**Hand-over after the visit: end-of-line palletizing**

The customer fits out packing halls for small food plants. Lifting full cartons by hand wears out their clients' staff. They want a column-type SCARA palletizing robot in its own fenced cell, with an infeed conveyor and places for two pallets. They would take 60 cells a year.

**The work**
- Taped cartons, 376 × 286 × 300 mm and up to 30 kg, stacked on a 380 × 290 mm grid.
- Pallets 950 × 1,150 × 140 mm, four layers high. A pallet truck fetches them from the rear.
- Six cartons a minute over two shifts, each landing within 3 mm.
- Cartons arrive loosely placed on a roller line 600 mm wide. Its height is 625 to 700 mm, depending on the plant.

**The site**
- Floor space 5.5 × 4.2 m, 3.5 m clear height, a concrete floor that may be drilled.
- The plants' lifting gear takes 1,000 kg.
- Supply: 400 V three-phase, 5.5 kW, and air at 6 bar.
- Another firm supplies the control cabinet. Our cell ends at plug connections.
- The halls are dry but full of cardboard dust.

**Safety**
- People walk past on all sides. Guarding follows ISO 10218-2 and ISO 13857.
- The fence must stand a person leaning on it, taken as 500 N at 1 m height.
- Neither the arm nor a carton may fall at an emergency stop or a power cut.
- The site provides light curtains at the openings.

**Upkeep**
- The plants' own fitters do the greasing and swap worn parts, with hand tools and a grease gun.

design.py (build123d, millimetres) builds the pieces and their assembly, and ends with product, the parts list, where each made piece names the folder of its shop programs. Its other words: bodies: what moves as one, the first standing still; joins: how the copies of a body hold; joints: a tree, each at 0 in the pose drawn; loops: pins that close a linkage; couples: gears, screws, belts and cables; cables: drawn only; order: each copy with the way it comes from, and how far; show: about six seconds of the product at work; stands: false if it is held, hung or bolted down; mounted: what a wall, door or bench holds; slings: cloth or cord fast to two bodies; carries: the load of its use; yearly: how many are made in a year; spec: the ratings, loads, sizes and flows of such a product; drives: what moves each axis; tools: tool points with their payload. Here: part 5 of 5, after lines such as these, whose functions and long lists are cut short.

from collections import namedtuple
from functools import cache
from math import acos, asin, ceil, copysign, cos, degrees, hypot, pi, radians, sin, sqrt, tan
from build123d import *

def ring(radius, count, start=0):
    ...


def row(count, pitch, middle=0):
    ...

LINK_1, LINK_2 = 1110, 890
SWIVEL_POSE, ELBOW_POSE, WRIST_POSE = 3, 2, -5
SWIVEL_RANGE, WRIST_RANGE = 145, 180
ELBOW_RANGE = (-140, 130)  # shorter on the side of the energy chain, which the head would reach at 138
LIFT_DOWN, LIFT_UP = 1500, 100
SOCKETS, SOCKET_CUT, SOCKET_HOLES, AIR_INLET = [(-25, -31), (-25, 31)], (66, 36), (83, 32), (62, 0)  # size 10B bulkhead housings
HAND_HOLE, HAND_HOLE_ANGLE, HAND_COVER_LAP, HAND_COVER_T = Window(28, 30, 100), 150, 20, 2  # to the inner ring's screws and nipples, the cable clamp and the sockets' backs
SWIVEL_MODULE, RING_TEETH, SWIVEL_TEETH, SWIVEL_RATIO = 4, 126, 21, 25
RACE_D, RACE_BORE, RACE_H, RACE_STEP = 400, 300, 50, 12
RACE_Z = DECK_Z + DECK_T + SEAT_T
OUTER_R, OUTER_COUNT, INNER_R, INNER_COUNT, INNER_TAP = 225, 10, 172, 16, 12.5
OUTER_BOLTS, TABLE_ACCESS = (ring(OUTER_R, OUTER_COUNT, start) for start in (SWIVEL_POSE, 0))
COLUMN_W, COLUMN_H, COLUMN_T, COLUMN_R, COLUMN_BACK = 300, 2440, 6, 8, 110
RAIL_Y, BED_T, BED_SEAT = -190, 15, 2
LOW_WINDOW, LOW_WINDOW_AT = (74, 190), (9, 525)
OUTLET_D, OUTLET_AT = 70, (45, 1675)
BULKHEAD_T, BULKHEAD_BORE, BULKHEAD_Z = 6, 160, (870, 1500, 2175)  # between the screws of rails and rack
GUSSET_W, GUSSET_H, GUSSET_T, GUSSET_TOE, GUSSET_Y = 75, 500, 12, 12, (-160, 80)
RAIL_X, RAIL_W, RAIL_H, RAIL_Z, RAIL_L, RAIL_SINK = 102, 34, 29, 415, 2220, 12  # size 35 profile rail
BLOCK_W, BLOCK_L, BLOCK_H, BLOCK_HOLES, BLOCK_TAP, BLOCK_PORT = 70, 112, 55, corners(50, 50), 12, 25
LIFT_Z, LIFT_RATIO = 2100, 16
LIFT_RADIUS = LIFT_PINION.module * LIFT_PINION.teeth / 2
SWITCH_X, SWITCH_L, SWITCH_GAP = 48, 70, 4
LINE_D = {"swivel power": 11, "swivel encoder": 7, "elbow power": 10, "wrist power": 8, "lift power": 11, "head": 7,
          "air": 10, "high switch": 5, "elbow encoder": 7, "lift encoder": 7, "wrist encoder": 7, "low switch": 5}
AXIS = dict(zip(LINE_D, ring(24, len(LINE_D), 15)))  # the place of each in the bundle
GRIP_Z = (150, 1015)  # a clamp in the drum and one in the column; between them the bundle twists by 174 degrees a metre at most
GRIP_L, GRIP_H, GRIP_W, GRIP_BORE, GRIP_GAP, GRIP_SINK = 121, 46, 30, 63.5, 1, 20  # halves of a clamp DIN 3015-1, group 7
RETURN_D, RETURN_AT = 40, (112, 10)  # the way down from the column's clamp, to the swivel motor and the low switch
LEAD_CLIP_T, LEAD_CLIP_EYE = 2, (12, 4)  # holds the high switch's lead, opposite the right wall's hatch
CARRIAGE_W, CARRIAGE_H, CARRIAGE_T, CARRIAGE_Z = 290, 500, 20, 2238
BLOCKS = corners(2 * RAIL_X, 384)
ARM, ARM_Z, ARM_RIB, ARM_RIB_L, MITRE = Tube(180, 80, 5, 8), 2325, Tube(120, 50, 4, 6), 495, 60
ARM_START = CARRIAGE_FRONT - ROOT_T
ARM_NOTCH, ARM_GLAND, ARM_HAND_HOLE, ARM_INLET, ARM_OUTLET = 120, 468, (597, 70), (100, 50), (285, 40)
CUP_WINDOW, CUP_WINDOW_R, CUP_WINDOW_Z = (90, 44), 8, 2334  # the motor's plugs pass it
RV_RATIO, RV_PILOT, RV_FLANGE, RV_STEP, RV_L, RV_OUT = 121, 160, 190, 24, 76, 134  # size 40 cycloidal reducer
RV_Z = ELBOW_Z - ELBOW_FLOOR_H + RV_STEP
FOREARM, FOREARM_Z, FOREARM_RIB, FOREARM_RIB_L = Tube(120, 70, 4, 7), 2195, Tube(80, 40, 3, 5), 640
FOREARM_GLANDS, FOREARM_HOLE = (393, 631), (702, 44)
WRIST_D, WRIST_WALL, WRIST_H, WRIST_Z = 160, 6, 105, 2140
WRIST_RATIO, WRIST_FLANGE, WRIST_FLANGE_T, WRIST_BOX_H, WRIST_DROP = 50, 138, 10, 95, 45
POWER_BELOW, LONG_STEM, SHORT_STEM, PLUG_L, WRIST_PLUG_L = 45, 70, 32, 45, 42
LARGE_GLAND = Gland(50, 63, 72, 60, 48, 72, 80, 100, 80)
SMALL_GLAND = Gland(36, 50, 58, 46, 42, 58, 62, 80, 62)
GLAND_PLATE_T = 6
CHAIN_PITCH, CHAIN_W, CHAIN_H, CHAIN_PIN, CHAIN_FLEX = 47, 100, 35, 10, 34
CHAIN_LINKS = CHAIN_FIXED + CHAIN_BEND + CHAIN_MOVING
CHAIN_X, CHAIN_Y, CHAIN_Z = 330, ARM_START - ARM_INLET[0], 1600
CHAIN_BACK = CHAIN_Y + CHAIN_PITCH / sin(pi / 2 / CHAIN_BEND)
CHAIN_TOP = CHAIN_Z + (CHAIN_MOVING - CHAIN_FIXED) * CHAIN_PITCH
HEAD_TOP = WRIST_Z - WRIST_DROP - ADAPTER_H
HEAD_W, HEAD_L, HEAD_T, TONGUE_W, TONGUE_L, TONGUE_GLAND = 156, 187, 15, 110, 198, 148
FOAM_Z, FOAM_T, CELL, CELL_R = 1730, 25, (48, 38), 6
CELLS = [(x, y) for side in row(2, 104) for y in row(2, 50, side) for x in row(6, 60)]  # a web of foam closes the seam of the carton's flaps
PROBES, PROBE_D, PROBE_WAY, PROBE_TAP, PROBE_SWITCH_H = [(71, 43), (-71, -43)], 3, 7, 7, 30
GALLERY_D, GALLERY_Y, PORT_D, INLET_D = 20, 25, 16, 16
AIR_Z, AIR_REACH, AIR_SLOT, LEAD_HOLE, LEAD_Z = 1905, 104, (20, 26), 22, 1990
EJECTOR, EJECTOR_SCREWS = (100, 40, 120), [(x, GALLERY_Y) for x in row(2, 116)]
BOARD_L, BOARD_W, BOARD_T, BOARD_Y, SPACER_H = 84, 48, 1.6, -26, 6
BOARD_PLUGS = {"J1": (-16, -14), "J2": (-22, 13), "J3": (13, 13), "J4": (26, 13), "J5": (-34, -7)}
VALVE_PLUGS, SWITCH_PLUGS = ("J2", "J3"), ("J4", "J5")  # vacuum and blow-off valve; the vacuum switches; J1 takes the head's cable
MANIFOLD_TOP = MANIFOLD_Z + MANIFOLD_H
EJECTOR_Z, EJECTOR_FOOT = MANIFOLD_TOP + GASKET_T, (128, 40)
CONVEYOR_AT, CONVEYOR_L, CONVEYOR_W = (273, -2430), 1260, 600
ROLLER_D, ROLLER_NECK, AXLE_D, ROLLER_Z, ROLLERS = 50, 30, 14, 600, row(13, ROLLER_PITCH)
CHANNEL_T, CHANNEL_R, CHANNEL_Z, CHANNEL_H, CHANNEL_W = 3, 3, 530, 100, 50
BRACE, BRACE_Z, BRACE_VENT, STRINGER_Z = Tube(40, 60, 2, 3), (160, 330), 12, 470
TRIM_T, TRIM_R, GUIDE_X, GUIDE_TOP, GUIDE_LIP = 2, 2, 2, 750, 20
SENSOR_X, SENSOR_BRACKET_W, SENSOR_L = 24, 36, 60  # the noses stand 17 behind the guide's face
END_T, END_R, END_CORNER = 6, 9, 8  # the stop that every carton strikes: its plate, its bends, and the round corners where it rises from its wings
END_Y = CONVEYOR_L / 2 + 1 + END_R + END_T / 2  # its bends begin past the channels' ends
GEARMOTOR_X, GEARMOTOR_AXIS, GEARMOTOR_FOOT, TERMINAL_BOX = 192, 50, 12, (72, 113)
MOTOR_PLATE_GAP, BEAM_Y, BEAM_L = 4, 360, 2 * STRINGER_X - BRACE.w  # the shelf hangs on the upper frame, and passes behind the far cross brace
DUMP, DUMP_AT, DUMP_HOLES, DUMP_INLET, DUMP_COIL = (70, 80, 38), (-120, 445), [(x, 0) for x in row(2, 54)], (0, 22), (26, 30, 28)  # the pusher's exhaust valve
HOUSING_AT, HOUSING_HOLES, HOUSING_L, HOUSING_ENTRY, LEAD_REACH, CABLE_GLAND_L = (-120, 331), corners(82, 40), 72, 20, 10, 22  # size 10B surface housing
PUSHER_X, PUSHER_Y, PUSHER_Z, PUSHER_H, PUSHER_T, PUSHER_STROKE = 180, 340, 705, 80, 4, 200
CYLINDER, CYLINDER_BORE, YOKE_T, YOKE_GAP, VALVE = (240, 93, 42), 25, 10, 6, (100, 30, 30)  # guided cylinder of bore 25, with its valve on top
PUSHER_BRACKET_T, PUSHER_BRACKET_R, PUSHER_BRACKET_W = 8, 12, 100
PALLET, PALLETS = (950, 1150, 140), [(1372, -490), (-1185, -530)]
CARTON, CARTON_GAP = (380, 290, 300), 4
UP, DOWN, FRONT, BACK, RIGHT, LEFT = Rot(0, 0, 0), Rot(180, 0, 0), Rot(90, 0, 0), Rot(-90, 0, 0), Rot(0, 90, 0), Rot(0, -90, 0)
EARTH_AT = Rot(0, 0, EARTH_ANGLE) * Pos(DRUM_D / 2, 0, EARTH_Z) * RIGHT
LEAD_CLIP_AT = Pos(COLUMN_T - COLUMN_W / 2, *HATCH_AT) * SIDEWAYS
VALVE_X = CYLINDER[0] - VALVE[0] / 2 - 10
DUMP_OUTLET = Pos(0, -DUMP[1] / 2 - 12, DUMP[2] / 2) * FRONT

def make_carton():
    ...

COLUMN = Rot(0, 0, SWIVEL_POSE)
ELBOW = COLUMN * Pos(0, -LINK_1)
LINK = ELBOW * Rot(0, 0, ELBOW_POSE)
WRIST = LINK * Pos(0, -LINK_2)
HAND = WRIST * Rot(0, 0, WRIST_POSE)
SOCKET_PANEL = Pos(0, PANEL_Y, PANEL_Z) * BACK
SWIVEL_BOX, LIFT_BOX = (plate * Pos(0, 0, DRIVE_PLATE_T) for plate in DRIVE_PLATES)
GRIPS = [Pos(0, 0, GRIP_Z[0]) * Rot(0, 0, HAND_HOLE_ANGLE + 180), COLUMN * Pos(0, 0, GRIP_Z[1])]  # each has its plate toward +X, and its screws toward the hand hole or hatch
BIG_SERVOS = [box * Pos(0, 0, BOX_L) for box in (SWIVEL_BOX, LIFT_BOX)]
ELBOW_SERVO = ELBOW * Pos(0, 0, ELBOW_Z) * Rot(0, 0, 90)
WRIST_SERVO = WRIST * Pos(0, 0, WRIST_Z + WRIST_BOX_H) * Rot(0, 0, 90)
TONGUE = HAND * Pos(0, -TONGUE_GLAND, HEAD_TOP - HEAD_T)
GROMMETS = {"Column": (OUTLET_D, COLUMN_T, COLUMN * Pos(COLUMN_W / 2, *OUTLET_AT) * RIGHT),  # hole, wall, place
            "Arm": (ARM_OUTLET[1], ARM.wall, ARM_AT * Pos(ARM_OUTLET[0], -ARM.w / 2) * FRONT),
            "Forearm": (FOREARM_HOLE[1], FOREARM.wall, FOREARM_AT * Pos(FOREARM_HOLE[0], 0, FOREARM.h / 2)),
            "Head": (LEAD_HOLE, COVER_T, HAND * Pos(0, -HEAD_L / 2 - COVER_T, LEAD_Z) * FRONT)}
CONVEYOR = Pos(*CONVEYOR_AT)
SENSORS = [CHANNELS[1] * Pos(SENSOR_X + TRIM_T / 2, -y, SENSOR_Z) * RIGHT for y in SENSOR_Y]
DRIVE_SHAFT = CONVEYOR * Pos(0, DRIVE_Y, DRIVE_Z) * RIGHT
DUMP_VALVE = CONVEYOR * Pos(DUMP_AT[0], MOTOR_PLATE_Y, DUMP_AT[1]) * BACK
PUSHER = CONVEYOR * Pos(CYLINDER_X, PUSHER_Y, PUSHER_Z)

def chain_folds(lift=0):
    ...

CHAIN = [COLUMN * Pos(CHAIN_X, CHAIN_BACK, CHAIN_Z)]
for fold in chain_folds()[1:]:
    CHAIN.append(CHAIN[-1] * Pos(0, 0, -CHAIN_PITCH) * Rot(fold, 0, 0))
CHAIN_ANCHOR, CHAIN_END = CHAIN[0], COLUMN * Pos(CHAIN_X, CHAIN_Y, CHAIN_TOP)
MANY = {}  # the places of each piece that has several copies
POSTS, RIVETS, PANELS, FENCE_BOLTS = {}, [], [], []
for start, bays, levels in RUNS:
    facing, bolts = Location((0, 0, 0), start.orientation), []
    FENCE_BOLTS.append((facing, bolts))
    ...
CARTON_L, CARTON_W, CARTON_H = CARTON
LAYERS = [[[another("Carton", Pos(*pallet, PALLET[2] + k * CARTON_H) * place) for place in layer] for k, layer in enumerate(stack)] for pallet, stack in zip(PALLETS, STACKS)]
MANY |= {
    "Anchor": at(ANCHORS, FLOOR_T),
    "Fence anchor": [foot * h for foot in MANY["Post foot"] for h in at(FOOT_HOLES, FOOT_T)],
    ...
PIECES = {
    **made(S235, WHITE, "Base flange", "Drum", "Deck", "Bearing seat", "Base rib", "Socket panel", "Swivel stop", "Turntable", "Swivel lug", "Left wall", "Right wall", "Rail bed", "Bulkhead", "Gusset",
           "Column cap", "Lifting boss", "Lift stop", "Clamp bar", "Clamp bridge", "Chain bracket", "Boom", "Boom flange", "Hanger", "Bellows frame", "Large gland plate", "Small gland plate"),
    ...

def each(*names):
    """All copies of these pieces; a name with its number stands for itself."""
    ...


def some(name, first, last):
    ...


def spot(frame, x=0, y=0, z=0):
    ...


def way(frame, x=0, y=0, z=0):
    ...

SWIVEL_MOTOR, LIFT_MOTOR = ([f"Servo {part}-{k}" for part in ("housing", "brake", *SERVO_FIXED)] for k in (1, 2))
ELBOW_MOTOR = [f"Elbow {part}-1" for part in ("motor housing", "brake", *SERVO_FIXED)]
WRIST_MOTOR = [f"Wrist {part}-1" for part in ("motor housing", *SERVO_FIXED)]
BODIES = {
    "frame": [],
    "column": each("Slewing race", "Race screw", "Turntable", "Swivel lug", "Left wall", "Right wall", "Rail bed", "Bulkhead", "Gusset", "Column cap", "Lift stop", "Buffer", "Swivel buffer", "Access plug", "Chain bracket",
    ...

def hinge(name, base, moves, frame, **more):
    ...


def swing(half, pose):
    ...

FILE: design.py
JOINTS = [
    hinge("swivel", "frame", "column", Pos(0, 0, RACE_Z + RACE_H / 2), range=swing(SWIVEL_RANGE, SWIVEL_POSE)),  # the safety controller's zone makes the arm fold beside the left fence
    {"name": "lift", "type": "slide", "on": "column", "moves": "carriage", "at": spot(COLUMN, RAIL_X, RAIL_Y - RAIL_H / 2, CARRIAGE_Z), "axis": [0, 0, 1], "range": [-LIFT_DOWN, LIFT_UP],
     "after": {"swivel": 28}},  # no lock: the head would come down on the conveyor, so the arm swings clear first
    hinge("elbow", "carriage", "forearm", ELBOW * Pos(0, 0, RV_Z - RV_L / 2), range=[end - ELBOW_POSE for end in ELBOW_RANGE]),
    hinge("wrist", "forearm", "head", WRIST * Pos(0, 0, WRIST_Z - 20), range=swing(WRIST_RANGE, WRIST_POSE)),
    hinge("swivel pinion", "column", "swivel pinion", SWIVEL_BOX), hinge("swivel rotor", "column", "swivel rotor", BIG_SERVOS[0]),
    hinge("lift pinion", "carriage", "lift pinion", LIFT_BOX), hinge("lift rotor", "carriage", "lift rotor", BIG_SERVOS[1]),
    hinge("elbow rotor", "carriage", "elbow rotor", ELBOW_SERVO), hinge("wrist rotor", "forearm", "wrist rotor", WRIST_SERVO),
    {"name": "gland ball", "type": "ball", "on": "head", "moves": "gland ball", "at": spot(TONGUE, z=HEAD_T / 2), "axis": [0, 0, 1], "slack": True},  # the conduit tilts it
    *[hinge(f"chain {k + 1}", f"chain {k}" if k else "column", f"chain {k + 1}", link * RIGHT, limp=True, range=swing(CHAIN_FLEX, fold)) for k, (link, fold) in enumerate(zip(CHAIN, chain_folds()))],
    hinge("conveyor", "frame", "conveyor drive", DRIVE_SHAFT * Pos(0, 0, GEARMOTOR_X + 28)),
    {"name": "pusher", "type": "slide", "on": "frame", "moves": "pusher", "at": spot(PUSHER, x=8), "axis": [-1, 0, 0], "range": [0, PUSHER_STROKE]},
    *[hinge(f"roller {k + 1}", "frame", f"roller {k + 1}", place) for k, place in enumerate(MANY["Roller"])],
]
COUPLES = [
    {"follows": "swivel pinion", "drive": "swivel", "ratio": RING_TEETH / SWIVEL_TEETH, "between": ["Swivel pinion-1", "Slewing gear-1"]},
    {"follows": "swivel rotor", "drive": "swivel pinion", "ratio": SWIVEL_RATIO, "between": ["Gearbox sun-1", "Gearbox output-1"], "unit": True},
    {"follows": "lift pinion", "drive": "lift", "ratio": degrees(1 / LIFT_RADIUS), "between": ["Lift pinion-1", "Rack-1"]},
    {"follows": "lift rotor", "drive": "lift pinion", "ratio": LIFT_RATIO, "between": ["Gearbox sun-2", "Gearbox output-2"], "unit": True},
    {"follows": "elbow rotor", "drive": "elbow", "ratio": RV_RATIO, "between": ["Reducer input-1", "Reducer output-1"], "unit": True},
    {"follows": "wrist rotor", "drive": "wrist", "ratio": WRIST_RATIO, "between": ["Wrist sun-1", "Wrist output-1"], "unit": True},
    {"follows": f"roller {len(ROLLERS)}", "drive": "conveyor", "between": [f"Roller-{len(ROLLERS)}", "Drive sprocket-1"], "belt": "Drive chain-1"},
    *[{"follows": f"roller {k}", "drive": f"roller {k + 1}", "between": [f"Roller-{k}", f"Roller-{k + 1}"], "belt": f"Roller chain-{k}"} for k in range(len(ROLLERS) - 1, 0, -1)],
]
DRIVES = [  # motor torque x ratio x efficiency; the drivers hold the peaks to what the gearing bears
    {"joint": "swivel", "by": ["Servo stator-1", "Servo rotor-1"], "rated": 860, "peak": 1500, "speed": 100, "brake": True},
    {"joint": "lift", "by": ["Servo stator-2", "Servo rotor-2"], "rated": 2850, "peak": 7000, "speed": 600, "brake": True},
    {"joint": "elbow", "by": ["Elbow stator-1", "Elbow rotor-1"], "rated": 300, "peak": 900, "speed": 148, "brake": True},
    {"joint": "wrist", "by": ["Wrist stator-1", "Wrist rotor-1"], "rated": 57, "peak": 130, "speed": 240, "brake": False},
    {"joint": "conveyor", "by": ["Gearmotor-1", "Drive sprocket-1"], "rated": 10, "peak": 18, "speed": 540, "brake": False},
    {"joint": "pusher", "by": ["Pusher cylinder-1", "Pusher yoke-1"], "rated": 260, "peak": 290, "speed": 300, "brake": False},  # 30 kg slide across the rollers with 120 N
]


# ---------------------------------------------------------------- joins; the welds are MAG, but TIG on the chain case and the cheeks, and spot welds on mesh and sensor brackets
# Base, column and both links are stress-relieved at 580 C after welding, and only then are their seats cut.
def joined(how, base, *others):
    return [[other, each(base)[0], how] for other in each(*others)]


def lies_on(upper, lower):
    """Whether two cartons overlap, seen from above."""
    a, b = (make_carton().moved(MANY["Carton"][each("Carton").index(copy)]).bounding_box() for copy in (upper, lower))
    return min(a.max.X - b.min.X, b.max.X - a.min.X, a.max.Y - b.min.Y, b.max.Y - a.min.Y) > 0


TABLE_PLUGS, CAP_PLUGS = each("Access plug")[:OUTER_COUNT], each("Access plug")[OUTER_COUNT:]
JOINS = [
    *joined("weld", "Drum", "Base flange", "Deck", "Base rib", "Socket panel"), *joined("weld", "Deck", "Bearing seat", "Base rib", "Swivel stop", "Clamp bar"),
    *joined("weld", "Turntable", "Swivel lug", "Left wall", "Right wall", "Rail bed", "Gusset"), *joined("weld", "Left wall", "Right wall", "Bulkhead", "Rail bed", "Gusset-3", "Gusset-4", "Column cap"),
    *joined("weld", "Right wall", "Bulkhead", "Rail bed", "Gusset-1", "Gusset-2", "Column cap", "Chain bracket"),
    *joined("weld", "Rail bed", "Column cap", "Lift stop"), *joined("weld", "Column cap", "Lifting boss"), *joined("weld", "Bulkhead-1", "Clamp bridge"), *joined("weld", "Boom", "Boom flange", "Hanger"),
    *[[rib, cheek, "weld"] for rib, cheek in zip(each("Cheek rib"), each("Cheek"))],
    *joined("weld", "Arm tube", "Arm root", "Arm stiffener", "Elbow cup", "Stop bar"), *joined("weld", "Arm root", "Arm stiffener"), *joined("weld", "Elbow cup", "Elbow floor", "Stop bar"),
    *joined("weld", "Forearm tube", "Hub", "Forearm stiffener", "Forearm collar", "Wrist cup", "Stop block"), *joined("weld", "Hub", "Hub plate", "Forearm stiffener", "Stop block"), *joined("weld", "Wrist cup", "Wrist floor"),
    *joined("press", "Arm root", "Root dowel"), *joined("press", "Hub plate", "Hub dowel"), *joined("press", "Tool adapter", "Tool dowel"), *joined("press", "Elbow floor", "Lip seal"),
    *joined("press", "Gearbox output-1", "Swivel pinion"), *joined("press", "Gearbox output-2", "Lift pinion"),
    *joined("press", "Turntable", *TABLE_PLUGS), *joined("press", "Column cap", *CAP_PLUGS),
    *joined("press", "Reducer case", "Reducer O-ring"),  # it is only stretched into its groove
    *[[f"{piece}-1", wall, "snap"] for piece, wall in (("Column grommet", "Right wall-1"), ("Arm grommet", "Arm tube-1"), ("Forearm grommet", "Forearm tube-1"),
                                                       ("Head grommet", "Front cover-1"), ("Window trim", "Right wall-1"), ("Turntable grommet", "Turntable-1"), ("Return grommet", "Bulkhead-1"))],
    *joined("snap", "Drum", "Grease port plug"), *[[strip, bulkhead, "snap"] for strip, bulkhead in zip(each("Bulkhead trim"), each("Bulkhead"))],
    *[[star, half, "clamp"] for star, half in zip(each("Cable star"), each("Clamp half")[1::2])],
    *joined("glue", "Hub", "Dust ring"), *joined("glue", "Tray", "Foam pad"),  # the pad is a self-adhesive wearing part; it peels off to reach the tray's screws
    *joined("glue", "Lower bellows", "Bellows frame-1", "Bellows frame-2"), *joined("glue", "Upper bellows", "Bellows frame-3", "Bellows frame-4"),  # hook-and-loop tape, which pulls off to grease rails and rack
    *[[post, foot, "weld"] for foot, post in POSTS.values()], *[[nut, post, "stake"] for nut, post in RIVETS], *[[nut, "Tie brace-1", "stake"] for nut in each("Tie nut")],
    *[join for stiles, rails, mesh, _ in PANELS for stile in stiles for join in joined("weld", stile, *rails, mesh)], *[[mesh, rail, "weld"] for _, rails, mesh, _ in PANELS for rail in rails],
    *[join for k in range(1, 5) for join in joined("weld", f"Leg-{k}", f"Leg bottom-{k}", *(some("Cross brace", 2, 3) if k < 3 else ("Tie brace", "Cross brace-1")))],
    *[join for k in range(1, 5) for join in joined("weld", f"Leg slide-{k}", f"Leg top-{k}", f"Stringer-{1 if k in (1, 4) else 2}")],
    *joined("weld", "Motor beam", "Stringer", "Shelf web"), *joined("weld", "Motor shelf", "Shelf web"), *joined("weld", "Stringer-1", "Pusher bracket"),
    *joined("weld", "Case band", "Case inner wall", "Case outer wall"), *joined("weld", "Guide", "Sensor bracket"),
    *[[carton, f"Pallet-{k + 1}", "rests"] for k, stack in enumerate(LAYERS) for carton in stack[0]],
    *[[upper, lower, "rests"] for stack in LAYERS for below, above in zip(stack, stack[1:]) for upper in above for lower in below if lies_on(upper, lower)],
]


# ---------------------------------------------------------------- order of assembly
def put(frame, direction, travel, *names):
    return {"put": each(*names), "from": way(frame, *direction), "travel": travel}


def first(*names):
    return {"put": each(*names)}


def group(name, frame, direction, travel, *steps):
    return [{"group": name, "steps": list(steps)}, put(frame, direction, travel, "@" + name)]


def screw_in(travel, *names):
    """Each copy comes along its own axis; those that face the same way go in together."""
    steps = {}
    for copy in each(*names):
        name, _, k = copy.rpartition("-")
        steps.setdefault(tuple(way(MANY[name][int(k) - 1], z=1)), []).append(copy)
    return [{"put": copies, "from": list(direction), "travel": travel} for direction, copies in steps.items()]


ABOVE, BELOW, FORE, AFT, STARBOARD, PORT = (0, 0, 1), (0, 0, -1), (0, -1, 0), (0, 1, 0), (1, 0, 0), (-1, 0, 0)
COLUMN_STEPS = [
    first("Right wall"), put(COLUMN, PORT, 50, "Left wall"), *group("low bulkhead", COLUMN, FORE, 320, first("Bulkhead-1"), put(UP, ABOVE, 20, "Clamp bridge")), put(COLUMN, FORE, 320, *some("Bulkhead", 2, 3)),
    put(COLUMN, FORE, 50, "Rail bed"), put(COLUMN, FORE, 100, "Lift stop"), put(UP, BELOW, 50, "Turntable"), *group("cap", UP, ABOVE, 50, first("Column cap"), put(UP, BELOW, 20, "Lifting boss")),
    put(UP, BELOW, 90, "Swivel lug"), put(COLUMN, STARBOARD, 100, "Gusset-1", "Gusset-2", "Chain bracket"), put(COLUMN, PORT, 100, "Gusset-3", "Gusset-4"),
    put(UP, BELOW, 30, "Turntable grommet"), *screw_in(30, "Swivel buffer"), put(UP, BELOW, 90, "Slewing gear", "Slewing race"), *screw_in(80, "Race screw"), *screw_in(20, *some("Grease nipple", 1, 2)),
]
SWIVEL_BOX_STEPS = [first("Gearbox housing-1", "Gearbox output-1", "Gearbox sun-1"), put(UP, BELOW, 100, "Swivel plate"), *screw_in(30, *some("Gearbox screw", 1, 4)),
                    put(COLUMN, FORE, 20, "Key-1"), put(UP, BELOW, 80, "Swivel pinion"), put(UP, BELOW, 20, "Pinion washer"), put(UP, BELOW, 40, "Pinion screw")]
LIFT_BOX_STEPS = [first("Gearbox housing-2", "Gearbox output-2", "Gearbox sun-2"), put(COLUMN, AFT, 100, "Drive plate"), *screw_in(30, *some("Gearbox screw", 5, 8)),
                  put(UP, BELOW, 20, "Key-2"), put(COLUMN, AFT, 80, "Lift pinion"), put(UP, BELOW, 20, "Set screw")]
DRUM_STEPS = [
    first("Drum"), put(UP, ABOVE, 120, "Deck"), put(UP, BELOW, 200, "Base rib", "Clamp bar"), put(UP, BELOW, 40, "Base flange"), put(UP, ABOVE, 100, "Bearing seat", "Swivel stop"), put(UP, AFT, 40, "Socket panel"),
    put(UP, AFT, 50, "Socket", "Air coupling"), *screw_in(20, "Socket screw"), put(EARTH_AT, ABOVE, 20, "Earth screw"),
]
ARM_STEPS = [
    first("Elbow cup"), put(UP, BELOW, 60, "Elbow floor"), put(COLUMN, AFT, 60, "Arm tube"), put(UP, BELOW, 60, "Arm stiffener", "Stop bar"), put(COLUMN, AFT, 40, "Arm root"), *screw_in(20, "Elbow buffer"),
    put(COLUMN, AFT, 50, "Root dowel"), put(COLUMN, AFT, 50, "Carriage plate"), *screw_in(40, "Root screw"), *screw_in(20, *some("Grease nipple", 3, 7)),
]
FOREARM_STEPS = [
    first("Hub"), put(UP, ABOVE, 90, "Hub plate"), put(LINK, FORE, 60, "Forearm tube"), put(UP, ABOVE, 90, "Forearm collar"), put(UP, BELOW, 60, "Forearm stiffener"), put(UP, ABOVE, 50, "Stop block"),
    put(LINK, FORE, 60, "Wrist cup"), put(UP, BELOW, 30, "Wrist floor"), put(UP, ABOVE, 70, "Hub dowel", "Dust ring"),
    put(UP, BELOW, 110, "Wrist gearbox", "Wrist output", "Wrist sun"), *screw_in(30, "Wrist screw"), put(UP, ABOVE, 60, *WRIST_MOTOR, "Wrist rotor"), *screw_in(110, "Wrist motor screw"), *screw_in(20, "Wrist plug"),
]
SUCTION_STEPS = [
    first("Manifold"), *screw_in(10, "End gasket"), *screw_in(20, "End cap"), *screw_in(30, "End cap screw"), put(UP, BELOW, 10, "Manifold gasket"), put(UP, BELOW, 20, "Lid"), *screw_in(30, "Lid screw"),
    put(UP, BELOW, 20, "Tray gasket"), *group("tray", UP, BELOW, 30, first("Tray"), *screw_in(20, "Check valve", "Probe sleeve")), *screw_in(30, "Tray screw"), put(UP, BELOW, 30, "Foam pad"),
    *screw_in(20, "Vacuum switch"), put(UP, ABOVE, 10, "Ejector gasket"), put(UP, ABOVE, 30, "Ejector", "Board spacer"), put(UP, ABOVE, 160, "Head board"), *screw_in(160, "Ejector screw", "Board screw"),
]
CONVEYOR_STEPS = [
    first("Leg"), put(UP, BELOW, 20, "Leg bottom"), put(UP, ABOVE, 420, "Cross brace", "Tie brace"),
    {"group": "feet", "steps": [first("Levelling foot"), put(UP, ABOVE, 70, "Foot nut")]}, put(UP, BELOW, 60, "@feet"),
    *group("upper frame", UP, ABOVE, 260, first("Leg slide"), put(UP, ABOVE, 20, "Leg top"), put(UP, ABOVE, 120, "Stringer"), put(UP, ABOVE, 120, "Motor beam"), put(UP, AFT, 80, "Shelf web"), put(UP, AFT, 50, "Motor shelf"),
           put(UP, STARBOARD, 20, "Pusher bracket")), *screw_in(20, "Leg bolt"), *screw_in(20, "Tie nut"), *screw_in(25, "Tie bolt"),
    put(UP, ABOVE, 250, "Channel"), *screw_in(20, "Leg screw"),
    *group("chain case", UP, ABOVE, 280, first("Case band"), put(UP, PORT, 20, "Case inner wall"), put(UP, STARBOARD, 20, "Case outer wall")), *screw_in(70, "Case screw"), *screw_in(10, "Case nut"),
    put(UP, PORT, 60, "Gearmotor", "Drive sprocket"), *screw_in(10, "Gearmotor washer"), *screw_in(30, "Gearmotor screw"), put(UP, AFT, 40, "Conveyor socket"), *screw_in(60, "Housing screw"), *screw_in(15, "Cable gland"),
    put(UP, AFT, 40, "Exhaust valve"), *screw_in(60, "Valve screw"), put(UP, AFT, 20, "Valve coupling"),
    put(UP, AFT, 50, "End stop"), *screw_in(20, "End stop screw"), *screw_in(10, "End stop nut"),
    put(UP, ABOVE, 170, "Roller", "Roller axle"), *screw_in(25, "Roller screw"), *[{"put": [loop], "in_place": "threaded"} for loop in each("Roller chain", "Drive chain")],
    *group("guide", UP, ABOVE, 50, first("Guide"), put(UP, ABOVE, 90, "Sensor bracket")), put(UP, ABOVE, 100, "Chain guard"), *screw_in(20, "Trim screw"), *screw_in(10, "Trim nut"),
    *screw_in(70, "Carton sensor"), *screw_in(40, "Sensor nut"), *screw_in(20, "Sensor plug"),
    put(UP, ABOVE, 50, "Pusher cylinder", "Pusher yoke"), *screw_in(25, "Cylinder screw"), put(UP, PORT, 30, "Pusher plate"), *screw_in(20, "Pusher screw"),
]


def drive_plate_screws(k):
    """They are tightened with the pinion held in mesh at its backlash."""
    return [*screw_in(10, *some("Drive plate washer", 4 * k - 3, 4 * k)), *screw_in(50, *some("Drive plate screw", 4 * k - 3, 4 * k))]


def down_the_access_holes(name, drop):
    """Each comes in over the turntable, between the gussets or past the column's front or back."""
    sides = [(copysign(300, x), 0) if abs(x) > COLUMN_W / 2 else (0, copysign(300, y)) for x, y in TABLE_ACCESS]
    return [{"put": [copy], "path": [[0, 0, drop], spot(COLUMN, *side)]} for copy, side in zip(each(name), sides)]


def clamp_steps(k, travel):
    """Through the hand hole or the hatch; the screws are drawn up once the lines lie in the star, with 5 of slack between the two clamps."""
    return [*[put(GRIPS[k - 1], PORT, travel, piece) for piece in (f"Clamp half-{2 * k - 1}", f"Cable star-{k}", f"Clamp half-{2 * k}")], *screw_in(travel + 20, *some("Clamp screw", 2 * k - 1, 2 * k))]


def gland_steps(name, plate, gland, nut, screws):
    return [*group(name, UP, ABOVE, 40, first(plate), put(UP, ABOVE, 30, gland), put(UP, BELOW, 30, nut)), *screw_in(20, *some("Gland screw", *screws))]


ORDER = [
    first("Floor plate"), *screw_in(40, "Anchor"),
    *group("drum", UP, ABOVE, 100, *DRUM_STEPS), put(UP, ABOVE, 20, "Base washer"), *screw_in(50, "Base bolt", "Base screw"),
    *group("column", UP, ABOVE, 100, *COLUMN_STEPS), *down_the_access_holes("Gear ring screw", 120), *down_the_access_holes("Access plug", 20), *screw_in(20, *CAP_PLUGS),
    *group("swivel gearbox", UP, ABOVE, 100, *SWIVEL_BOX_STEPS), *drive_plate_screws(1),
    put(UP, ABOVE, 70, *SWIVEL_MOTOR, "Servo rotor-1"), *screw_in(230, *some("Motor screw", 1, 4)), *screw_in(30, *some("Motor plug", 1, 2)),
    put(COLUMN, FORE, 60, "Rail", "Rack"), *screw_in(50, "Rail screw", "Rack screw"), *screw_in(80, "Overtravel switch"),
    *[{"put": some("Guide block", k, k + 1), "path": [[0, 0, RAIL_Z + RAIL_L + BLOCK_L / 2 + 4 - CARRIAGE_Z - BLOCKS[k][1]], [80 * v for v in way(COLUMN, *FORE)]]} for k in (3, 1)],
    *screw_in(20, "Buffer"),
    *group("carriage", COLUMN, FORE, 120, *ARM_STEPS), *screw_in(40, "Block screw"),
    put(COLUMN, FORE, 130, "Bellows bar"), put(COLUMN, FORE, 130, "Bellows frame"), put(COLUMN, FORE, 130, "Striker"), *screw_in(55, "Frame screw", "Bar screw", "Striker screw"),
    *group("lift gearbox", COLUMN, FORE, 100, *LIFT_BOX_STEPS), *drive_plate_screws(2),
    put(COLUMN, FORE, 70, *LIFT_MOTOR, "Servo rotor-2"), *screw_in(230, *some("Motor screw", 5, 8)), *screw_in(30, *some("Motor plug", 3, 4)),
    put(UP, BELOW, 50, "Lip seal"), *group("reducer", UP, BELOW, 60, first("Reducer case", "Reducer output"), put(UP, ABOVE, 30, "Reducer O-ring"), put(UP, BELOW, 20, "Drain plug")), *screw_in(50, "Reducer screw"),
    *group("elbow motor", UP, ABOVE, 170, first(*ELBOW_MOTOR, "Elbow rotor"), put(UP, BELOW, 60, "Reducer input"), put(UP, BELOW, 40, "Input gear screw")),
    *screw_in(200, *some("Motor screw", 9, 12)), *screw_in(30, "Elbow plug"),
    *group("second link", UP, BELOW, 80, *FOREARM_STEPS), *screw_in(110, "Hub screw"), put(UP, BELOW, 20, "Hub cover"), *screw_in(20, "Hub cover screw"),
    *group("tool flange", UP, BELOW, 30, first("Tool adapter"), put(UP, ABOVE, 60, "Tool dowel"), put(UP, BELOW, 30, "Head plate"), put(UP, ABOVE, 40, "Ball gland", "Gland ball"), put(UP, BELOW, 30, "Ball gland nut")),
    *screw_in(70, "Tool screw"), *[step for k, side in ((1, STARBOARD), (2, PORT)) for step in group(f"cheek {k}", HAND, side, 20, first(f"Cheek-{k}"), put(HAND, side, 20, f"Cheek rib-{k}"))],
    *screw_in(30, *some("Cheek screw", 1, 4)),
    *group("suction plate", UP, BELOW, 200, *SUCTION_STEPS), *screw_in(30, *some("Cheek screw", 5, 8)),
    {"put": each("Front cover"), "path": [[6 * v for v in way(HAND, *FORE)], [200 * v for v in way(HAND, *STARBOARD)]]}, put(HAND, AFT, 20, "Rear cover"), *screw_in(15, "Cover screw"), put(HAND, FORE, 130, "Air elbow"),
    *gland_steps("first gland", "Large gland plate-1", "Large gland-1", "Large gland nut-1", (1, 4)), *gland_steps("second gland", "Large gland plate-2", "Large gland-2", "Large gland nut-2", (5, 8)),
    *gland_steps("third gland", "Small gland plate", "Small gland-1", "Small gland nut-1", (9, 12)),
    *[{"put": [strip], "in_place": "threaded"} for strip in each("Bulkhead trim")],  # fed in by the hatches as a strip
    {"put": each("Return grommet"), "path": [[0, 0, LOW_WINDOW_AT[1] - BULKHEAD_Z[0]], [100 * v for v in way(COLUMN, *STARBOARD)]]},
    *clamp_steps(1, 430), *clamp_steps(2, 210), put(COLUMN, STARBOARD, 310, "Lead clip"), put(COLUMN, STARBOARD, 310, "Lead clip screw"),
    put(COLUMN, STARBOARD, 20, "Side cover-1", "Service cover"), put(COLUMN, PORT, 20, "Side cover-2", "Clamp cover"), *screw_in(20, "Side cover screw", "Hatch screw"),
    *group("boom", COLUMN, STARBOARD, 40, first("Boom"), put(COLUMN, PORT, 20, "Boom flange"), put(COLUMN, FORE, 20, "Hanger")), *screw_in(20, "Boom screw"),
    put(COLUMN, STARBOARD, 130, "Chain anchor", "Chain end"), *screw_in(20, "Chain screw"), *[{"put": [link], "in_place": "threaded"} for link in each("Chain link")],  # the links snap together
    put(COLUMN, FORE, 130, "Lower bellows", "Upper bellows"),
    *[put(place, ABOVE, t + 6, f"{name} grommet") for name, (_, t, place) in GROMMETS.items()], put(COLUMN, STARBOARD, 20, "Window trim"),
    *[put(place, STARBOARD, 20, plug) for plug, place in zip(each("Grease port plug"), MANY["Grease port plug"])], put(Rot(0, 0, HAND_HOLE_ANGLE), STARBOARD, 20, "Hand cover"), *screw_in(20, "Hand cover screw"),
    *group("conveyor", UP, ABOVE, 100, *CONVEYOR_STEPS),
    put(UP, ABOVE, 50, "Post foot"), put(UP, ABOVE, 50, "Post", "Gate post"), *screw_in(20, "Rivet nut"), *screw_in(40, "Fence anchor"),
    *[put(facing, FORE, 60, *[clip for clip, _, _ in bolts]) for facing, bolts in FENCE_BOLTS],
    *[step for k, (stiles, rails, mesh, facing) in enumerate(PANELS) for step in group(f"panel {k + 1}", facing, FORE, 80, first(*stiles), put(facing, FORE, 40, *rails), put(facing, FORE, 20, mesh))],
    *[{"put": [copies[k] for copies in bolts], "path": [spot(facing, x=along), spot(facing, y=100)]} for facing, bolts in FENCE_BOLTS for k, along in ((1, -38), (2, 38))],
    put(UP, ABOVE, 200, "Pallet"), *[put(UP, ABOVE, 100, *right, *left) for right, left in zip(*LAYERS)],
]


def reach(x, y, turn=0):
    """Joint values that bring the head over x, y, turned by turn."""
    fold = -acos((x * x + y * y - LINK_1 ** 2 - LINK_2 ** 2) / (2 * LINK_1 * LINK_2))
    swivel = pi / 2 - asin(-y / hypot(x, y)) - asin(LINK_2 * sin(fold) / hypot(x, y))
    return {"swivel": degrees(swivel) - SWIVEL_POSE, "elbow": degrees(fold) - ELBOW_POSE, "wrist": turn - degrees(swivel + fold) - WRIST_POSE}


GUIDE_FACE, END_FACE = -CONVEYOR_W / 2 - GUIDE_X + TRIM_T / 2, END_Y - END_T / 2  # the corner into which rollers and pusher bring each carton
CARTON_AT = spot(CONVEYOR, GUIDE_FACE + (CARTON_L - CARTON_GAP) / 2, END_FACE - (CARTON_W - CARTON_GAP) / 2)[:2]  # 1940 from the swivel axis; one that comes lengthwise, 1981
HOME, FED = dict.fromkeys(("swivel", "elbow", "wrist", "conveyor", "pusher"), 0), {"conveyor": -540, "pusher": 0}
PICK, PLACE = reach(*CARTON_AT) | FED, reach(1375, -760, 90) | FED
PUSHED = PICK | {"pusher": PUSHER_X - GUIDE_FACE - CARTON_L + CARTON_GAP}
SQUEEZE = 0.3 * FOAM_T
PICK_Z, PLACE_Z, HOVER_Z, CARRY_Z = ROLLER_Z + ROLLER_D / 2 + CARTON_H - SQUEEZE, PALLET[2] + 4 * CARTON_H - SQUEEZE, 1260, 1540
LINK_STEP = 2 * CHAIN_PITCH  # the lift's travel that moves the chain's bend on by one link


def leg_of_show(start, end, from_z, to_z, seconds):
    """z: of the suction face."""
    count = round(abs(to_z - from_z) / LINK_STEP) or 1
    for k in range(1, count + 1):
        lift = round(from_z + (to_z - from_z) * k / count - FOAM_Z, 2)
        chain = {f"chain {j + 1}": round(now - drawn, 3) for j, (now, drawn) in enumerate(zip(chain_folds(lift), chain_folds())) if 0 < j < CHAIN_LINKS - 1}
        yield {"move": {**{name: round(start[name] + (end[name] - start[name]) * k / count, 2) for name in start}, "lift": lift, **chain}, "seconds": seconds / count, "steady": count > 1}


SHOW = [*leg_of_show(HOME, PICK, FOAM_Z, HOVER_Z, 1), *leg_of_show(PICK, PUSHED, HOVER_Z, HOVER_Z, 0.4), *leg_of_show(PUSHED, PICK, HOVER_Z, PICK_Z, 0.7),
        *leg_of_show(PICK, PICK, PICK_Z, CARRY_Z, 1.1), *leg_of_show(PICK, PLACE, CARRY_Z, CARRY_Z, 1.4),
        *leg_of_show(PLACE, PLACE, CARRY_Z, PLACE_Z, 0.5), *leg_of_show(PLACE, PLACE, PLACE_Z, FOAM_Z, 0.7), *leg_of_show(PLACE, HOME | {"conveyor": -1080}, FOAM_Z, FOAM_Z, 1.4)]

# ---------------------------------------------------------------- cable runs
CABLE_BEND, BUNDLE_GRID, SLACK_Z, LOOP_Z = 3.2, 11.5, 70, GRIP_Z[1] + 60  # bend radius in diameters
POWER_PINS, SIGNAL_PINS = ([(x + u, y) for u in row(count, pitch)] for (x, y), count, pitch in zip(SOCKETS, (4, 7), (14, 8.5)))
PINS = dict(zip(("lift power", "wrist power", "elbow power", "swivel power", "head", "swivel encoder", "high switch", "elbow encoder", "lift encoder", "wrist encoder", "low switch", "air"),
                [*POWER_PINS, *SIGNAL_PINS, AIR_INLET]))  # the place of each line on the socket panel
RETURNING = {"low switch": -9, "swivel power": 0, "swivel encoder": 10}  # side by side in the lowest bulkhead's grommet
TRAVELLING = ["lift encoder", "lift power", "elbow encoder", "wrist power", "elbow power", "wrist encoder", "head", "air"]  # side by side in the energy chain
IN_CONDUIT = {"wrist power": -15, "wrist encoder": -6, "head": 3, "air": 13.5}
CONDUIT_1 = [("carriage", COLUMN, ARM_START - ARM_GLAND, ARM_Z + ARM.h / 2 + GLAND_PLATE_T + LARGE_GLAND.height - 20, 0), ("carriage", COLUMN, -788, 2562, 25), ("carriage", COLUMN, -1018, 2722, 80),
             ("forearm", LINK, -306, 2528, 149), ("forearm", LINK, -FOREARM_GLANDS[0], FOREARM_Z + FOREARM.h / 2 + GLAND_PLATE_T + LARGE_GLAND.height - 20, 180)]  # body, frame, y, z, lean
CONDUIT_2 = [("forearm", LINK, -FOREARM_GLANDS[1], FOREARM_Z + FOREARM.h / 2 + GLAND_PLATE_T + SMALL_GLAND.height - 20, 0), ("forearm", LINK, -790, 2491, 90), ("forearm", LINK, -950, 2428, 126),
             ("head", HAND, -TONGUE_GLAND, HEAD_TOP - HEAD_T / 2, 180)]


def laid(body, frame, d, *points):
    """Straight runs from point to point, joined by bends."""
    points = [Vector(p) for p in points]
    ways = [(b - a).normalized() for a, b in zip(points, points[1:])]
    marks = [(points[0], ways[0])]
    for p, u, v in zip(points[1:], ways, ways[1:]):
        back = CABLE_BEND * d * tan(radians(u.get_angle(v)) / 2)
        marks += [(p - u * back, u), (p + v * back, v)] if back > 1 else [(p, v)]
    return [[body, spot(frame, *p), way(frame, *u)] for p, u in [*marks, (points[-1], ways[-1])]]


def arch(marks, x=0):
    return [[body, spot(frame, x, y, z), way(frame, 0, -sin(radians(lean)), cos(radians(lean)))] for body, frame, y, z, lean in marks]


def seen_from(frame, place, x=0, y=0, z=0):
    return (frame.inverse() * place * Pos(x, y, z)).position


def through_base(name):
    """From its socket in a slack bow, and up through the drum's clamp."""
    (x, y), start = AXIS[name], seen_from(UP, SOCKET_PANEL, *PINS[name], -10)
    return laid("frame", UP, LINE_D[name], start, start - Vector(0, 50), (x, 140, SLACK_Z + y), (x, y, SLACK_Z + y), (x, y, GRIP_Z[0] + GRIP_W / 2))


def in_column(name, *onward):
    """Up the swivel axis, where it twists, and on from the column's clamp."""
    return through_base(name) + laid("column", COLUMN, LINE_D[name], (*AXIS[name], GRIP_Z[1] - GRIP_W / 2), *onward)


def down_again(name, z, *onward):
    x, y = RETURN_AT[0], RETURN_AT[1] + RETURNING[name]
    return in_column(name, (*AXIS[name], LOOP_Z), (x, y, LOOP_Z), (x, y, z), *onward)


def to_swivel_motor(name, plug, dz):
    end = seen_from(COLUMN, MANY["Motor plug"][plug], PLUG_L, 0, LONG_STEM)
    out, z = COLUMN_W / 2 + GUSSET_W + dz, LOW_WINDOW_AT[1] - 60 + dz  # round the gusset's edge
    return down_again(name, z, (out, RETURN_AT[1] + RETURNING[name], z), (out, end.Y, z), (end.X, end.Y, z), end)


def to_low_switch():
    end = seen_from(COLUMN, MANY["Overtravel switch"][0], z=-SWITCH_L)
    return down_again("low switch", end.Z, (end.X, -100, end.Z), end)

def to_high_switch():
    (x, y), end = AXIS["high switch"], seen_from(COLUMN, MANY["Overtravel switch"][1], z=-SWITCH_L)
    clip = seen_from(UP, LEAD_CLIP_AT, LEAD_CLIP_EYE[0], 0, LEAD_CLIP_EYE[1])
    return in_column("high switch", (x, y, OUTLET_AT[1]), clip - Vector(0, 0, 40), clip + Vector(0, 0, 40), (x, y, BULKHEAD_Z[2]), (end.X, -100, end.Z), end)


def to_carriage(name, *onward):
    """Up the column, out through its wall, along the energy chain and the boom, and on inside the first link."""
    k, d = TRAVELLING.index(name), LINE_D[name]
    across = CHAIN_X + sum(LINE_D[n] + 1.5 for n in TRAVELLING[:k]) + d / 2 - 38
    u, v = BUNDLE_GRID * (k % 3 - 1), BUNDLE_GRID * (k // 3 - 1)
    (wall_y, wall_z), turn = (OUTLET_AT[0] + u, OUTLET_AT[1] + v), COLUMN_W / 2 + 50 + u
    column = in_column(name, (*AXIS[name], wall_z), (90, wall_y, wall_z), (turn, wall_y, wall_z), (turn, CHAIN_BACK + u, wall_z), (across, CHAIN_BACK + u, wall_z), (across, CHAIN_BACK, CHAIN_Z + 5))
    chain = [[f"chain {j + 1}", spot(link, across - CHAIN_X, 0, -CHAIN_PITCH / 2), way(link, z=-1)] for j, link in enumerate(CHAIN)]
    boom = [(across, CHAIN_Y, CHAIN_TOP + 20), (across, CHAIN_Y + u, ARM_Z + v), (Vector(onward[0]).X, CHAIN_Y + u, ARM_Z + v)]
    return column + chain + laid("carriage", COLUMN, d, *boom, *onward)


def to_lift_motor(name, plug, dz):
    end, y = seen_from(COLUMN, MANY["Motor plug"][plug], PLUG_L, 0, LONG_STEM), ARM_START - ARM_OUTLET[0]
    return to_carriage(name, (-40 + dz, y, ARM_Z + dz), (-130 - dz, y, ARM_Z + dz), (-130 - dz, end.Y, end.Z), end)


def to_elbow_motor(name, plug):
    end = seen_from(COLUMN, MANY["Elbow plug"][plug], PLUG_L, 0, SHORT_STEM)
    return to_carriage(name, (end.X, end.Y, CUP_WINDOW_Z), end)


def to_forearm(name, *onward):
    """Through the first conduit, and on inside the second link."""
    x, (_, _, y0, z0, _), *_, (_, _, y1, z1, _) = IN_CONDUIT[name], *CONDUIT_1
    return (to_carriage(name, (x, y0, ARM_Z), (x, y0, z0))[:-1] + arch(CONDUIT_1, x)
            + laid("forearm", LINK, LINE_D[name], (x, y1, z1), (x, y1, FOREARM_Z - 18), *onward)[1:])


def to_wrist_motor(name, plug):
    end, y = seen_from(LINK, MANY["Wrist plug"][plug], z=WRIST_PLUG_L), -FOREARM_HOLE[0]
    return to_forearm(name, (end.X, y, FOREARM_Z - 18), (end.X, y, FOREARM_Z + 75), (end.X, end.Y + 30, end.Z), end)


def to_head(name, x, *onward):
    (_, _, y0, z0, _), *_, (_, _, y1, z1, _) = CONDUIT_2
    return to_forearm(name, (x, y0, FOREARM_Z - 18), (x, y0, z0))[:-1] + arch(CONDUIT_2, x) + laid("head", HAND, LINE_D[name], (x, y1, z1), *onward)[1:]


def on_board(plug, z=MANIFOLD_TOP + SPACER_H + BOARD_T + 7):
    return (BOARD_PLUGS[plug][0], BOARD_Y + BOARD_PLUGS[plug][1], z)


def valve_lead(plug):
    x, top = BOARD_PLUGS[plug][0], EJECTOR_Z + EJECTOR[2] + 28
    return laid("head", HAND, 3.5, on_board(plug), on_board(plug, top + 15), (x, GALLERY_Y, top + 15), (x, GALLERY_Y, top))


def switch_lead(plug, probe):
    """Round the ejector's end."""
    (x, y), top = probe, MANIFOLD_TOP + PROBE_SWITCH_H
    start, above = on_board(plug), on_board(plug, top + 20)
    return laid("head", HAND, 3.5, start, above, *[(x, *above[1:])] * (y > 0), (x, y, top + 20), (x, y, top))


def in_gland(k, depth=LEAD_REACH):
    return seen_from(CONVEYOR, MANY["Cable gland"][k], z=-depth)


def motor_lead():
    start, end = in_gland(2, 6), in_gland(0)
    return laid("frame", CONVEYOR, 8, start, (start.X, start.Y, end.Z), (start.X - 60, end.Y, end.Z), end)


def control_lead(k, *points):
    """Five share the socket's second gland."""
    end = in_gland(1) + Vector(0, *ring(4, 5)[k])
    x = Vector(points[-1]).X
    return laid("frame", CONVEYOR, 4.5, *points, (x, end.Y, Vector(points[-1]).Z), (x, end.Y, end.Z), end)


def sensor_lead(k):
    """In under the channel, and along the stand."""
    start, z = seen_from(CONVEYOR, SENSORS[k], z=SENSOR_L + WRIST_PLUG_L), CHANNEL_Z - 15
    return control_lead(k, start, start - Vector(20, 0), (start.X - 20, start.Y, z), (6 * k - 288, start.Y, z))


def pusher_lead():
    """Down beside the bracket, and along under the motor beam."""
    start, z = seen_from(CONVEYOR, PUSHER, VALVE_X + VALVE[0] / 2, 0, (CYLINDER[2] + VALVE[2]) / 2), STRINGER_Z - BRACE.h / 2 - 3
    return control_lead(3, start, start + Vector(30, 0), (start.X + 30, start.Y, z), (280, start.Y, z), (240, BEAM_Y, z), (-240, BEAM_Y, z))


def exhaust_valve_lead():
    start = seen_from(CONVEYOR, DUMP_VALVE, -DUMP_COIL[0] - 1, DUMP_COIL[1] / 2 - DUMP[1] / 2, DUMP[2] + DUMP_COIL[2] - 8)
    return control_lead(4, start, start - Vector(70, 0))


def pusher_air():
    """From the exhaust valve along the top of the motor beam, and up beside the bracket."""
    start, end = seen_from(CONVEYOR, DUMP_VALVE * DUMP_OUTLET, z=-12), seen_from(CONVEYOR, PUSHER, VALVE_X, 0, CYLINDER[2] / 2 + VALVE[2])
    y, z, top = PUSHER_Y - PUSHER_BRACKET_W / 2 - 30, STRINGER_Z + BRACE.h / 2 + 4, end.Z + 45
    return laid("frame", CONVEYOR, 6, start, start + Vector(0, 0, 45), (start.X, BEAM_Y, z), (200, BEAM_Y, z), (290, y, z), (end.X, y, z), (end.X, y, top), (end.X, end.Y, top), end)


RUNS_OF = {
    "swivel power": to_swivel_motor("swivel power", 0, 4), "swivel encoder": to_swivel_motor("swivel encoder", 1, -6),
    "low switch": to_low_switch(), "high switch": to_high_switch(),
    "lift power": to_lift_motor("lift power", 2, -6), "lift encoder": to_lift_motor("lift encoder", 3, 7),
    "elbow power": to_elbow_motor("elbow power", 0), "elbow encoder": to_elbow_motor("elbow encoder", 1),
    "wrist power": to_wrist_motor("wrist power", 0), "wrist encoder": to_wrist_motor("wrist encoder", 1),
    "head": to_head("head", -5.5, (0, -TONGUE_GLAND, LEAD_Z), (0, -80, LEAD_Z), on_board("J1", LEAD_Z), on_board("J1")),
    "air": to_head("air", 4.5, (4.5, -TONGUE_GLAND, 2020), (140, -125, 1975), (140, -112, 1875), (50, -AIR_REACH, 1795), (0, -AIR_REACH, 1810), (0, -AIR_REACH, AIR_Z - 28)),
}

# The cabinet (left out) feeds three keyed sockets: power and signals on the base, and the conveyor's on its motor shelf.
# Rails: 400 V three-phase, behind a 16 A breaker, through two safety contactors; 24 V, 5 A; air at 6 bar, 320 l/min, to the base's coupling and, by a hose of its own, to the conveyor's.
#   swivel motor and brake   driver 1, 10 A peak; brake output 1, 24 V 0.8 A    swivel power, 4 x 2.5 + 2 x 0.75
#   lift motor and brake     driver 2, 14 A peak; brake output 2, 24 V 0.8 A    lift power, 4 x 2.5 + 2 x 0.75
#   elbow motor and brake    driver 3, 8.5 A peak; brake output 3, 24 V 0.6 A   elbow power, 4 x 1.5 + 2 x 0.75
#   wrist motor              driver 4, 3.2 A peak                               wrist power, 4 x 0.75
#   four absolute encoders   the safe feedback input of each driver, 5 V 0.15 A the four encoder cables, 3 x 2 x 0.25, screened
#   two overtravel switches  limit inputs of driver 2, 24 V 10 mA               low switch, high switch, 3 x 0.34
#   head board               24 V 0.2 A, outputs 1 and 2, input 1               head, 5 x 0.34; a lead from the board to each valve and each vacuum switch; the two switches lie in series
#   ejector                  the air coupling on the base                       air, PU tube 10 x 6.5
#   conveyor gearmotor       contactor and motor switch, 400 V 0.4 A            motor lead, 4 x 0.75
#   three carton sensors     inputs 2 to 4, 24 V 20 mA each                     a sensor lead each, 3 x 0.34
#   pusher's valve, reeds    output 3 behind the contactors, inputs 5 and 6     pusher lead, 5 x 0.25, 24 V 60 mA
#   exhaust valve            safe outputs 1 and 2, its monitor on a safe input  exhaust valve lead, 5 x 0.25, 24 V 0.2 A
#   pusher's air             the conveyor's coupling, through the exhaust valve PU tube 6 x 4
# A safety controller (PL d) reads the stop button on the cabinet, and the site's light curtains across the cell's open rear and the conveyor's opening.
# It stops in category 1 of IEC 60204-1: the drivers ramp down, then the three brakes close and the contactors open; the vacuum stays on.
# At once, and also if the mains fail, the exhaust valve shuts off and vents the pusher, which then yields to a hand; after a reset it fills it slowly.
# If the mains fail, the brakes close and the drivers short the windings; the elbow then stops within 15 degrees.
# It also watches safely limited positions and speeds (IEC 61800-5-2) and makes the same stop: before the ends of each range, and before head or carton
# leave the restricted space (ISO 10218-2), which ends 450 inside the fence; the cartons' places lie 580 or more from it.
# Against reaching over a fence of 2200, ISO 13857 asks 400; over one of 1800 it would ask 800.
# The lift leaves a pick only with both vacuum switches closed, and the robot stops if one opens on the way.
# Each power cable carries its motor's earth, which bonds the link or conveyor that the motor is screwed to; the earth screw on the drum bonds the base to the cabinet.
# All lines in the robot are of the kind that bends in a chain and twists by 180 degrees a metre each way. Each comes tested, with its plug at the far end and crimp contacts
# at the other; it is drawn in contacts first, by the links' hand holes and the column's hatches, and the contacts click into the base's socket, so no plug passes a wall.
# The two clamps on the swivel axis take the twist and the lines' weight, and none of it reaches a contact.
CABLES = [
    *[{"d": LINE_D[name], "finish": "black rubber", "through": marks} for name, marks in RUNS_OF.items()],
    *[{"d": g.conduit, "finish": "black plastic", "through": arch(marks)} for g, marks in ((LARGE_GLAND, CONDUIT_1), (SMALL_GLAND, CONDUIT_2))],
    *[{"d": 3.5, "finish": "black rubber", "through": marks} for marks in (*map(valve_lead, VALVE_PLUGS), *map(switch_lead, SWITCH_PLUGS, PROBES))],
    {"d": 8, "finish": "black rubber", "through": motor_lead()},
    *[{"d": 4.5, "finish": "black rubber", "through": marks} for marks in (*map(sensor_lead, range(len(SENSORS))), pusher_lead(), exhaust_valve_lead())],
    {"d": 6, "finish": "black rubber", "through": pusher_air()},
]

product = {
    "name": "Column palletizing robot cell",
    "yearly": 60,
    "pieces": PIECES,
    "bodies": BODIES,
    "joins": JOINS,
    "joints": JOINTS,
    "loops": [{"between": [f"chain {CHAIN_LINKS}", "carriage"], "at": spot(CHAIN_END), "axis": way(COLUMN, x=1)}],
    "couples": COUPLES,
    "drives": DRIVES,
    "slings": [["Lower bellows-1", "column", "carriage"], ["Upper bellows-1", "column", "carriage"]],
    "tools": [{"on": "Foam pad-1", "at": spot(HAND, z=FOAM_Z), "payload_kg": 30}],
    "cables": CABLES,
    "order": ORDER,
    "show": SHOW,
    "stands": False,
    "mounted": each("Floor plate", "Anchor", "Post foot", "Fence anchor", "Levelling foot", "Pallet"),  # anchored to the hall's floor; the pallets only stand on it
    "carries": [{"on": ["Tray-1"], "newtons": 300}],
    "spec": {
        "grams": 1_124_000,
        "volts": 400, "watts": 5500,
        "flows": [{"of": "air", "bar": 0.6, "in": spot(HAND, *CELLS[0], FOAM_Z + 2), "out": spot(HAND, 0, GALLERY_Y, EJECTOR_Z + 5), "bore": 1}],  # the vacuum, from one cell of the pad to the ejector
    },
}
